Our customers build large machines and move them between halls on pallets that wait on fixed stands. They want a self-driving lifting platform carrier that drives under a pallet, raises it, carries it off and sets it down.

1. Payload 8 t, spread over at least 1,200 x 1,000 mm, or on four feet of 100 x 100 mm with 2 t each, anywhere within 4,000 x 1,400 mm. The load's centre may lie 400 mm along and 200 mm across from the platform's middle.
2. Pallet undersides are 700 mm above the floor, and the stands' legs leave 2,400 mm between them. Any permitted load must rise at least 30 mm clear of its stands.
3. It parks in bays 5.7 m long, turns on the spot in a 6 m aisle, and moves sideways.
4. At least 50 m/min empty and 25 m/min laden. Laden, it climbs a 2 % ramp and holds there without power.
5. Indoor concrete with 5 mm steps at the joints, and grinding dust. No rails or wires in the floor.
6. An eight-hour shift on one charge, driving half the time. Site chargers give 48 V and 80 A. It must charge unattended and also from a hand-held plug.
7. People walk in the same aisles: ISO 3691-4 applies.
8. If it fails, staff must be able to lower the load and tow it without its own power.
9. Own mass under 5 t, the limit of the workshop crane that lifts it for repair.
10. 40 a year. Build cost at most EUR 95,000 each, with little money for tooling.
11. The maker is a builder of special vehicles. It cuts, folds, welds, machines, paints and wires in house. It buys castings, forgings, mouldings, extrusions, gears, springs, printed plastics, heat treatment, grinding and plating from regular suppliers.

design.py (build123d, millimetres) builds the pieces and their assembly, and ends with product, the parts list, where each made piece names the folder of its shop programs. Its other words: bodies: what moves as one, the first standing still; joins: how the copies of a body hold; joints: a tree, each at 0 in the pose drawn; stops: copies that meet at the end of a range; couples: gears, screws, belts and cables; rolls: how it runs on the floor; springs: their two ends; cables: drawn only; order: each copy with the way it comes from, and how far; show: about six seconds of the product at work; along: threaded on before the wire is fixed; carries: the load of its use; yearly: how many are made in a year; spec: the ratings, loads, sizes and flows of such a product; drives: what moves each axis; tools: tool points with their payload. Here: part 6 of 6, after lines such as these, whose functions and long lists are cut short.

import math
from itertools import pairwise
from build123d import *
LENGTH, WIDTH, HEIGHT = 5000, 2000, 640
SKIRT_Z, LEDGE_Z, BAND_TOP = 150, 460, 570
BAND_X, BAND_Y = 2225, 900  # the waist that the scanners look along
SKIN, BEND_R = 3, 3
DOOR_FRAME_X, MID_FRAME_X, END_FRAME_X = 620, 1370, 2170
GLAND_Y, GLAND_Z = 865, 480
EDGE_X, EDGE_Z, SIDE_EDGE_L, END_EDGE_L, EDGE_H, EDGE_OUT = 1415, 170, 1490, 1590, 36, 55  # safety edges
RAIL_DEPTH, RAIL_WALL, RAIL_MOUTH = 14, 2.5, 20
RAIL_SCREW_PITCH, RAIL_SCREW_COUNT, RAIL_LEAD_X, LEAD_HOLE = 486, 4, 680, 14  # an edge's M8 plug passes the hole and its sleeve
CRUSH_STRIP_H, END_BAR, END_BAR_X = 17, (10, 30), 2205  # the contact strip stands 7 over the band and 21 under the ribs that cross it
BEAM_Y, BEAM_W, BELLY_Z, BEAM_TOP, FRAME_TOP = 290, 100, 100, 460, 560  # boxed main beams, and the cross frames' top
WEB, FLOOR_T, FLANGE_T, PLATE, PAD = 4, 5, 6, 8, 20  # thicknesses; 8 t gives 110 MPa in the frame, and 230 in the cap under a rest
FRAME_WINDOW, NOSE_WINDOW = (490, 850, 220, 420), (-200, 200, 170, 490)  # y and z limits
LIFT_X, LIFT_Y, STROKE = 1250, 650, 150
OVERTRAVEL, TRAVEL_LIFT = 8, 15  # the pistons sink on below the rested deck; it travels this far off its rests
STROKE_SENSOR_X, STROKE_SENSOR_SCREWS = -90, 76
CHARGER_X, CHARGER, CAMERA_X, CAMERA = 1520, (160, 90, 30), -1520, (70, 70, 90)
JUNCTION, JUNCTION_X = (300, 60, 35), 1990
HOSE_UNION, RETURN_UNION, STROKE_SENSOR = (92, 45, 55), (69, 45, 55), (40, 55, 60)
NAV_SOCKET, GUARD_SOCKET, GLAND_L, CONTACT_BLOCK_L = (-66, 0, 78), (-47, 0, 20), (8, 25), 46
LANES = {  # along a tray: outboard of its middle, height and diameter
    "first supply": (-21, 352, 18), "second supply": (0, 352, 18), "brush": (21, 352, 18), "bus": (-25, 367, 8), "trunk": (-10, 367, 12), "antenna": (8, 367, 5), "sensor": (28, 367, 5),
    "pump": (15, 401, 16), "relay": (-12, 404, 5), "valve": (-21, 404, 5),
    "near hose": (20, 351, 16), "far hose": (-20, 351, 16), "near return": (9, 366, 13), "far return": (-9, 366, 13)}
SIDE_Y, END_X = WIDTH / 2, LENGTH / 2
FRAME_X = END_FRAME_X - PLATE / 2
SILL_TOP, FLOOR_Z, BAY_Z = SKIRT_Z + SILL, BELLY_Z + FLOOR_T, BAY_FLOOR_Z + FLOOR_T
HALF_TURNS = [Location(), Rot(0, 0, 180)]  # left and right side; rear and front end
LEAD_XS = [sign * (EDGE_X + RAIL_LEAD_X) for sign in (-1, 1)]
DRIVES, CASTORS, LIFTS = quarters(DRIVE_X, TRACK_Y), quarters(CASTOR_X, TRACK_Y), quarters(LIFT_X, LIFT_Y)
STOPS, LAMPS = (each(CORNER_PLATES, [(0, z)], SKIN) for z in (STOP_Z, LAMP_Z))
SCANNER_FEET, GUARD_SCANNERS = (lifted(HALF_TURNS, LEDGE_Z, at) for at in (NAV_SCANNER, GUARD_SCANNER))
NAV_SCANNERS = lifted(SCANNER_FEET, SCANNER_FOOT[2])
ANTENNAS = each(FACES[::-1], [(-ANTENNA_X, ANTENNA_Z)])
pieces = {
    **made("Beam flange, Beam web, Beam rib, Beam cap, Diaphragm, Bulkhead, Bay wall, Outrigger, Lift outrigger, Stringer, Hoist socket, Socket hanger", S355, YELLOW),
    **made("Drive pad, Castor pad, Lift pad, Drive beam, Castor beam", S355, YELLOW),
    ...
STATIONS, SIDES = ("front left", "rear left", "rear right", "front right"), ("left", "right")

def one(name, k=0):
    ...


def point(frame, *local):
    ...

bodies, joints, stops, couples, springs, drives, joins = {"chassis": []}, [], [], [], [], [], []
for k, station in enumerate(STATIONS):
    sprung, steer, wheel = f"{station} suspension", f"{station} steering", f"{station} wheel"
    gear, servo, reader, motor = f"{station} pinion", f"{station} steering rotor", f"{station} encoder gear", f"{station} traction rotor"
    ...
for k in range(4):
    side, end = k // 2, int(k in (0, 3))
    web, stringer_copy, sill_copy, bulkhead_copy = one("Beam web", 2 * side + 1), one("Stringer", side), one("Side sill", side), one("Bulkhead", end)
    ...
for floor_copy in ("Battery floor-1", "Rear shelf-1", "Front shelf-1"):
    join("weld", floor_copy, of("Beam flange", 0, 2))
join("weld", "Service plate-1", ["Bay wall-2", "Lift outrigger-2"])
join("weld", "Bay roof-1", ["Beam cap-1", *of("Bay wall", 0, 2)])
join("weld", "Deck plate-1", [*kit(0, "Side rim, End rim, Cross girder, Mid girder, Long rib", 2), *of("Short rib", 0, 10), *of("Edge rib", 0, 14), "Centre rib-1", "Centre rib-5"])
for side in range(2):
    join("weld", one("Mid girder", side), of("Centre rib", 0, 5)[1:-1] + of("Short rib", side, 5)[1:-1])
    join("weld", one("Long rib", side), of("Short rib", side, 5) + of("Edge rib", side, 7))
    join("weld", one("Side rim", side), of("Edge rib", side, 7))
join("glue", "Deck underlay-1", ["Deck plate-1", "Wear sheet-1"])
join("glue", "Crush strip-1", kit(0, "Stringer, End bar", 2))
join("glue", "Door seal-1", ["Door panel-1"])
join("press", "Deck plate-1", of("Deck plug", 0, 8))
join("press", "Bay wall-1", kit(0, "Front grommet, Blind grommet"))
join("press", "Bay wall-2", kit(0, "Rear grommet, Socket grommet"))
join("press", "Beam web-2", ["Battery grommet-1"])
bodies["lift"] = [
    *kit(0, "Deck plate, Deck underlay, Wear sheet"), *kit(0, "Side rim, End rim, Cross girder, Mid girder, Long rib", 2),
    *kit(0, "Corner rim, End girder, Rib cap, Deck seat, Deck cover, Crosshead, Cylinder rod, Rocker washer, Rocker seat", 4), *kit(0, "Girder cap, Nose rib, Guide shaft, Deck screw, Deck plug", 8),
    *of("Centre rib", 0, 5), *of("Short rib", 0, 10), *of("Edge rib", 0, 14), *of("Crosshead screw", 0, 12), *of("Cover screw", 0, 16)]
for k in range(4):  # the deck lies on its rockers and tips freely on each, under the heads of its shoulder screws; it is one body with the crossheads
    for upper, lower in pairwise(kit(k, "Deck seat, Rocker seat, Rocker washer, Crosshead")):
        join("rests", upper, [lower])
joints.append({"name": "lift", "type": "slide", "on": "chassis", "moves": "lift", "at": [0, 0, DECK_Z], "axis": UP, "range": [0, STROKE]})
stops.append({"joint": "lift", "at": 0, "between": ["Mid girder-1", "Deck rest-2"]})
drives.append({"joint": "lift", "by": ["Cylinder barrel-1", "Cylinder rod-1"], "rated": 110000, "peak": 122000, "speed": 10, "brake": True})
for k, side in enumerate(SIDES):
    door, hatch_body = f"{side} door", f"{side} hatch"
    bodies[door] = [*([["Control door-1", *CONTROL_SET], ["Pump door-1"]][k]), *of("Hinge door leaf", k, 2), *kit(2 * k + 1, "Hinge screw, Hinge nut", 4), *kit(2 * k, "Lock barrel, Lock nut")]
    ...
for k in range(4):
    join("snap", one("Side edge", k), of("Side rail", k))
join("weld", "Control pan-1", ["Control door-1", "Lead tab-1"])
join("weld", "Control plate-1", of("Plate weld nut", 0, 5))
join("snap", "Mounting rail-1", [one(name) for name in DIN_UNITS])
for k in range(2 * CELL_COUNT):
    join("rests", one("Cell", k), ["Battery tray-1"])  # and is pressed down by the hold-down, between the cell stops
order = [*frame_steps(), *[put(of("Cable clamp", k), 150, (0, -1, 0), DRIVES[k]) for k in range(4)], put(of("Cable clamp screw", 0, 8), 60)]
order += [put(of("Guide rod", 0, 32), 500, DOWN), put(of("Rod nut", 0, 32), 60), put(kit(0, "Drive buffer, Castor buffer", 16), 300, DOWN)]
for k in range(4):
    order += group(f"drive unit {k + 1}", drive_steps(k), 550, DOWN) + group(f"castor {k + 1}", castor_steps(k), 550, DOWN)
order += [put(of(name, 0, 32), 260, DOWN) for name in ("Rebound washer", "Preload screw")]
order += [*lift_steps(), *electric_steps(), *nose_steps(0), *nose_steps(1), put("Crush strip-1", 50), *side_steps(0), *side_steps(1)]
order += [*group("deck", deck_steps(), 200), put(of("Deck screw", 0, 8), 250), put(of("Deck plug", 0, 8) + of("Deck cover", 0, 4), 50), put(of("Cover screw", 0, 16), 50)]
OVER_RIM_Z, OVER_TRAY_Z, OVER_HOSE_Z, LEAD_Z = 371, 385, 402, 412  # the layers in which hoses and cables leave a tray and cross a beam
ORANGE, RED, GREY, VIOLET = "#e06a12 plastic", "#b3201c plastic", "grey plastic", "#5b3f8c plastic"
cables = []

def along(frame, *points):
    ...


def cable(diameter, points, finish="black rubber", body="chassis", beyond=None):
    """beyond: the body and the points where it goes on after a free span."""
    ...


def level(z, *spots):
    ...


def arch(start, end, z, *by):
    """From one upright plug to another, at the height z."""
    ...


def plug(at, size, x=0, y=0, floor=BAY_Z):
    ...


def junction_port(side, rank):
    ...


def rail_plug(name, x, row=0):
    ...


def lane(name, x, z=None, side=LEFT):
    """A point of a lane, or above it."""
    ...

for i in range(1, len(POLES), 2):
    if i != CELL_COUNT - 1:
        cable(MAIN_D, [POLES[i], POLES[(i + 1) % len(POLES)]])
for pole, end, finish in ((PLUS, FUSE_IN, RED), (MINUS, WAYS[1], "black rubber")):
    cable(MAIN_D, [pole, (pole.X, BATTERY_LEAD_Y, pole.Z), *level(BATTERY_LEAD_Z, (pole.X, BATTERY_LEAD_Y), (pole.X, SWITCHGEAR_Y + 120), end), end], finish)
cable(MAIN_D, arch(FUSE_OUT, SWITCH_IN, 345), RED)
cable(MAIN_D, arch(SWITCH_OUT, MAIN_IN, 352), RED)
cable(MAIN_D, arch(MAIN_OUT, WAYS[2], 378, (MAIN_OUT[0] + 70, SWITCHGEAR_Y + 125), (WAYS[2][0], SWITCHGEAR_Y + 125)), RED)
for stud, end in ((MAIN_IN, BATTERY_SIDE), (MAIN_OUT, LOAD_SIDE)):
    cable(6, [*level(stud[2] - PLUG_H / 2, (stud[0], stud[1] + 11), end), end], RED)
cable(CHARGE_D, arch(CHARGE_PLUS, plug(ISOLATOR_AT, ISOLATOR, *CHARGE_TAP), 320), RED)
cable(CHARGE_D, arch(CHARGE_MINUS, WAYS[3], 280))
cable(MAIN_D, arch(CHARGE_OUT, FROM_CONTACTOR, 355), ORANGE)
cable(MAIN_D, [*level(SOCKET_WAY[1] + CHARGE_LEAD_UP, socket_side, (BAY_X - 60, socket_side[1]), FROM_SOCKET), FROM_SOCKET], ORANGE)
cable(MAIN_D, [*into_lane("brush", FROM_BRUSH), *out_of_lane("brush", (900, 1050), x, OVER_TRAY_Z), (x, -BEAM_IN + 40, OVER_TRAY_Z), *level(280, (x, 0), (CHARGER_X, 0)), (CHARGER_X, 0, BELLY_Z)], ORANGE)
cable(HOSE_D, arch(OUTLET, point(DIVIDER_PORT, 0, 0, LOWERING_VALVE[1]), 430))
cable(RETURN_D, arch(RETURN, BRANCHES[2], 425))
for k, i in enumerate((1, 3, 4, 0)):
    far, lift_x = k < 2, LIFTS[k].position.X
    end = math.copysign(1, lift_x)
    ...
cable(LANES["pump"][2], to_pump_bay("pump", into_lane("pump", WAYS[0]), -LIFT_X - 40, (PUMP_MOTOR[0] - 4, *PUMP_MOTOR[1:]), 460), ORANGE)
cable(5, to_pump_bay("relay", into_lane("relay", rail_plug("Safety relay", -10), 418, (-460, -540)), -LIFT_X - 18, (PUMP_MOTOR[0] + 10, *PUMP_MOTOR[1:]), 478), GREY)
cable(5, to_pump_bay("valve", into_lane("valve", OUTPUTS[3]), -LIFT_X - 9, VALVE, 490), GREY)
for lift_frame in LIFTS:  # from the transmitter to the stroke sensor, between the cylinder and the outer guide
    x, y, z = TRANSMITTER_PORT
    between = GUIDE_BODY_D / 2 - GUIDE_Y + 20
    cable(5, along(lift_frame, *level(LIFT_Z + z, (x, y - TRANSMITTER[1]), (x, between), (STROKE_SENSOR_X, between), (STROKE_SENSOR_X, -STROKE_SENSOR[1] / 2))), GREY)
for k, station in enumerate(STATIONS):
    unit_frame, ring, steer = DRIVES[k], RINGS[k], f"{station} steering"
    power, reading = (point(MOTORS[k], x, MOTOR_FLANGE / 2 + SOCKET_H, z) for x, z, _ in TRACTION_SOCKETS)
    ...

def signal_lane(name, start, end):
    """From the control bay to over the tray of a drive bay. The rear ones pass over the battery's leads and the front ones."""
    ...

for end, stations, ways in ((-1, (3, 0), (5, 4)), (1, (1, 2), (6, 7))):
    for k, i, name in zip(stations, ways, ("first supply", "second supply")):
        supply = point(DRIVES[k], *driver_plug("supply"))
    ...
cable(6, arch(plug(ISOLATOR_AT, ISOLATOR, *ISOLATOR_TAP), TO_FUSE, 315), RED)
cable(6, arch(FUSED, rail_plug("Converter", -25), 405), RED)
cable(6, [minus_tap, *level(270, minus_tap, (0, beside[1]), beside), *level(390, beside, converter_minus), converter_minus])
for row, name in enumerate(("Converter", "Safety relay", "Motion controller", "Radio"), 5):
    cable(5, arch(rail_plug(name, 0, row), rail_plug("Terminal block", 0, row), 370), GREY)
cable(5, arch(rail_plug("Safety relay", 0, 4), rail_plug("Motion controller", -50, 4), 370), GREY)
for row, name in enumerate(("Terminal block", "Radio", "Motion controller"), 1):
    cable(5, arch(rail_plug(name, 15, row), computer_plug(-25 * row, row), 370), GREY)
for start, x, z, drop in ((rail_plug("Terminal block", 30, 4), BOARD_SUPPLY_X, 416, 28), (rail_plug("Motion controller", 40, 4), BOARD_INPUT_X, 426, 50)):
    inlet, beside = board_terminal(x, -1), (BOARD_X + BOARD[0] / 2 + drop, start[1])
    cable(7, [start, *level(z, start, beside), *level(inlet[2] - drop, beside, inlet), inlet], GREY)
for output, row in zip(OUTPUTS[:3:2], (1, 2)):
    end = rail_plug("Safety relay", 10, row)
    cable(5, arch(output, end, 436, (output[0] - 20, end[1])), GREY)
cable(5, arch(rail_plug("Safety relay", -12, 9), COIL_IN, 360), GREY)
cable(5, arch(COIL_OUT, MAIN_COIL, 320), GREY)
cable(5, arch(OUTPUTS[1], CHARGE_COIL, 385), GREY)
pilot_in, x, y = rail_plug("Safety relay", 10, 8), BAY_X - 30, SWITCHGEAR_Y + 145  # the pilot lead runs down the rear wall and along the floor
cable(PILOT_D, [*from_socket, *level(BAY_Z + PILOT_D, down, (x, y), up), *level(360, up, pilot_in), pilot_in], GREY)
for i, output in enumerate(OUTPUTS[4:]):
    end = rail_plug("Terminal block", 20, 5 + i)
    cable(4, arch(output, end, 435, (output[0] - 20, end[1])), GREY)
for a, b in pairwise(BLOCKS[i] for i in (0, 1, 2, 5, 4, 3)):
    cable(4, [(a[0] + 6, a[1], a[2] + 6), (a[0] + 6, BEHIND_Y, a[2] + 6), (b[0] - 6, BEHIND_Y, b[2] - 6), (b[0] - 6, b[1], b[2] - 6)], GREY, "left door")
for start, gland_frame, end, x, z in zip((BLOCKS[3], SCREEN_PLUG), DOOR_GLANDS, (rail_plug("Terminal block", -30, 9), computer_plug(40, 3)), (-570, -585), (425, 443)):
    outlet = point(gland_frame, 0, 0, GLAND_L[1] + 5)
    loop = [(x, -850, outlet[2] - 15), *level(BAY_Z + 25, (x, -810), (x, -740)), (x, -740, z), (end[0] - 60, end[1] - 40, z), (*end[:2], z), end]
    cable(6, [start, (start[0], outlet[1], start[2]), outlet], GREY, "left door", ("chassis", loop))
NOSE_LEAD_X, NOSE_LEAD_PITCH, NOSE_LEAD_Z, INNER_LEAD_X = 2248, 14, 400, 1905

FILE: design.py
for k, (turn, end) in enumerate(zip(HALF_TURNS, (1, -1))):
    def to_port(points, side, rank, diameter=5, finish="black rubber"):
        """From its last point along the vehicle, and down into the port."""
        port, (x, _, z) = junction_port(side, rank), (turn.inverse() * Pos(*points[-1])).position
        cable(diameter, [*points, *along(turn, (x, port[1], z), (*port[:2], z), port)], finish)

    def across(rank, side, y, z):
        """Along the nose toward the middle, at the depth of its rank."""
        x = NOSE_LEAD_X + NOSE_LEAD_PITCH * rank
        return along(turn, (x, side * y, z), (x, side * (FRAME_WINDOW[0] + 10), NOSE_LEAD_Z))

    for i, side in enumerate((-1, 1)):
        edge_x, window_y, window_z = LEAD_XS[1], FRAME_WINDOW[1] - 60, FRAME_WINDOW[2] + 45
        edge_lead = along(turn, (edge_x, side * (SIDE_Y + RAIL_DEPTH / 2), EDGE_Z), (edge_x, side * BAND_Y, EDGE_Z), (FRAME_X - 26, side * window_y, window_z))
        to_port(edge_lead + across(0, side, window_y, window_z), side, 0)
        scanner, socket = (GUARD_SCANNERS[k], GUARD_SOCKET) if side < 0 else (NAV_SCANNERS[k], NAV_SOCKET)
        outside = along(scanner, socket, (socket[0] - 20, *socket[1:]))
        gland = along(turn, *[(x, side * GLAND_Y, GLAND_Z) for x in (BAND_X + GLAND_L[1] + 20, BAND_X - 30)], (BAND_X - 30, side * GLAND_Y, GLAND_Z - 50))
        to_port(outside + gland + across(1, side, GLAND_Y, GLAND_Z - 50), side, 1, 5.5)
        for rank, at in ((2, STOPS[2 * k + i]), (3, LAMPS[2 * k + i])):
            block = at * Pos(0, 0, -2 * SKIN - CONTACT_BLOCK_L)
            x, y, z = (turn.inverse() * block).position
            to_port([block.position] + across(rank, side, abs(y) - (x - NOSE_LEAD_X - NOSE_LEAD_PITCH * rank), z), side, rank)
        lift_frame, tray = next(frame for frame in LIFTS if (frame.position - along(turn, (LIFT_X, side * LIFT_Y, 0))[0]).length < 1), side * end
        sensor = along(lift_frame, *[(STROKE_SENSOR_X, y, z) for y, z in ((STROKE_SENSOR[1] / 2, LANES["sensor"][1]), (55, LANES["sensor"][1]), (110, OVER_HOSE_Z))])
        in_tray = [lane("sensor", x, z, tray) for x, z in ((sensor[0].X, OVER_HOSE_Z), (end * (MID_FRAME_X + 20), OVER_HOSE_Z), (end * (MID_FRAME_X + 110), None), (end * INNER_LEAD_X, None))]
        to_port(sensor + in_tray, side, 4)
    to_port(along(turn, (END_X + RAIL_DEPTH / 2, RAIL_LEAD_X, EDGE_Z)) + across(5, 1, RAIL_LEAD_X, EDGE_Z), 1, 5)
    trunk = signal_lane("trunk", rail_plug("Terminal block", end * 20 - 10), end)
    to_port([*trunk, lane("trunk", end * (INNER_LEAD_X - 10), OVER_HOSE_Z)], 1, 6, LANES["trunk"][2], GREY)
    x, stub = end * (NOSE_LEAD_X + 7 * NOSE_LEAD_PITCH), point(ANTENNAS[k], 0, 0, -10)
    feeder = [*signal_lane("antenna", rail_plug("Radio", end * 10), end), lane("antenna", end * INNER_LEAD_X, OVER_HOSE_Z), lane("antenna", end * (JUNCTION_X + 30)), lane("antenna", x)]
    cable(5, [*feeder, (x, end * 640, feeder[-1][2]), (x, end * 700, stub[2] + 35), (stub[0], end * 880, stub[2]), stub])
    if end < 0:
        cable(6, arch(plug((CAMERA_X, 0), CAMERA, floor=FLOOR_Z), point(turn, *junction_port(-1, 5)), 320))
    else:
        x, y, z = FRAME_X + PLATE + 13, LIFT_Y, LEDGE_Z - 20
        to_port([*level(FRAME_TOP + CRUSH_STRIP_H / 2, (END_BAR_X, -y), (x, -y)), (x, -y, z), *across(5, -1, y, z)], -1, 5)

STEERING, WHEELS, SWIVELS = ([f"{station} {name}" for station in STATIONS] for name in ("steering", "wheel", "castor"))
PAYLOAD_KG = 8000

product = {
    "name": "Lifting platform AGV, 8 t",
    "yearly": 40,
    "pieces": pieces,
    "bodies": bodies,
    "joins": joins,
    "joints": joints,
    "stops": stops,
    "couples": couples,
    "springs": springs,
    "drives": drives,
    "cables": cables,
    "order": order,
    "rolls": {"along": [1, 0, 0], "wheels": [[wheel, one("Drive tyre", k)] for k, wheel in enumerate(WHEELS)] + [[f"castor wheel {i + 1}", one("Castor tread", i)] for i in range(8)]},
    "tools": [{"on": "Deck cover-2", "at": [0, 0, HEIGHT], "payload_kg": PAYLOAD_KG}],
    "carries": [{"on": ["Wear sheet-1", "Deck cover-2", "Deck cover-3"], "newtons": round(PAYLOAD_KG * 9.81)}],  # spread over 1200 x 1000 or more, or on four feet; its centre within 400 x 200 of the deck's
    "show": [
        {"move": {"lift": TRAVEL_LIFT}, "seconds": 0.5},
        {"move": {"roll": -900}, "seconds": 2},
        {"move": {"lift": STROKE}, "seconds": 1.5},
        {"move": {"roll": 0}, "seconds": 2},
        {"move": {name: 90 for name in STEERING + SWIVELS}, "seconds": 1.5},
        {"move": {name: 0 for name in STEERING + SWIVELS}, "seconds": 1.5},
        {"move": {"lift": 0}, "seconds": 1.5},
    ],
    "spec": {
        "size": [LENGTH + 2 * EDGE_OUT, WIDTH + 2 * EDGE_OUT, HEIGHT],
        "grams": 4270000,
        "volts": 48,
    },
}
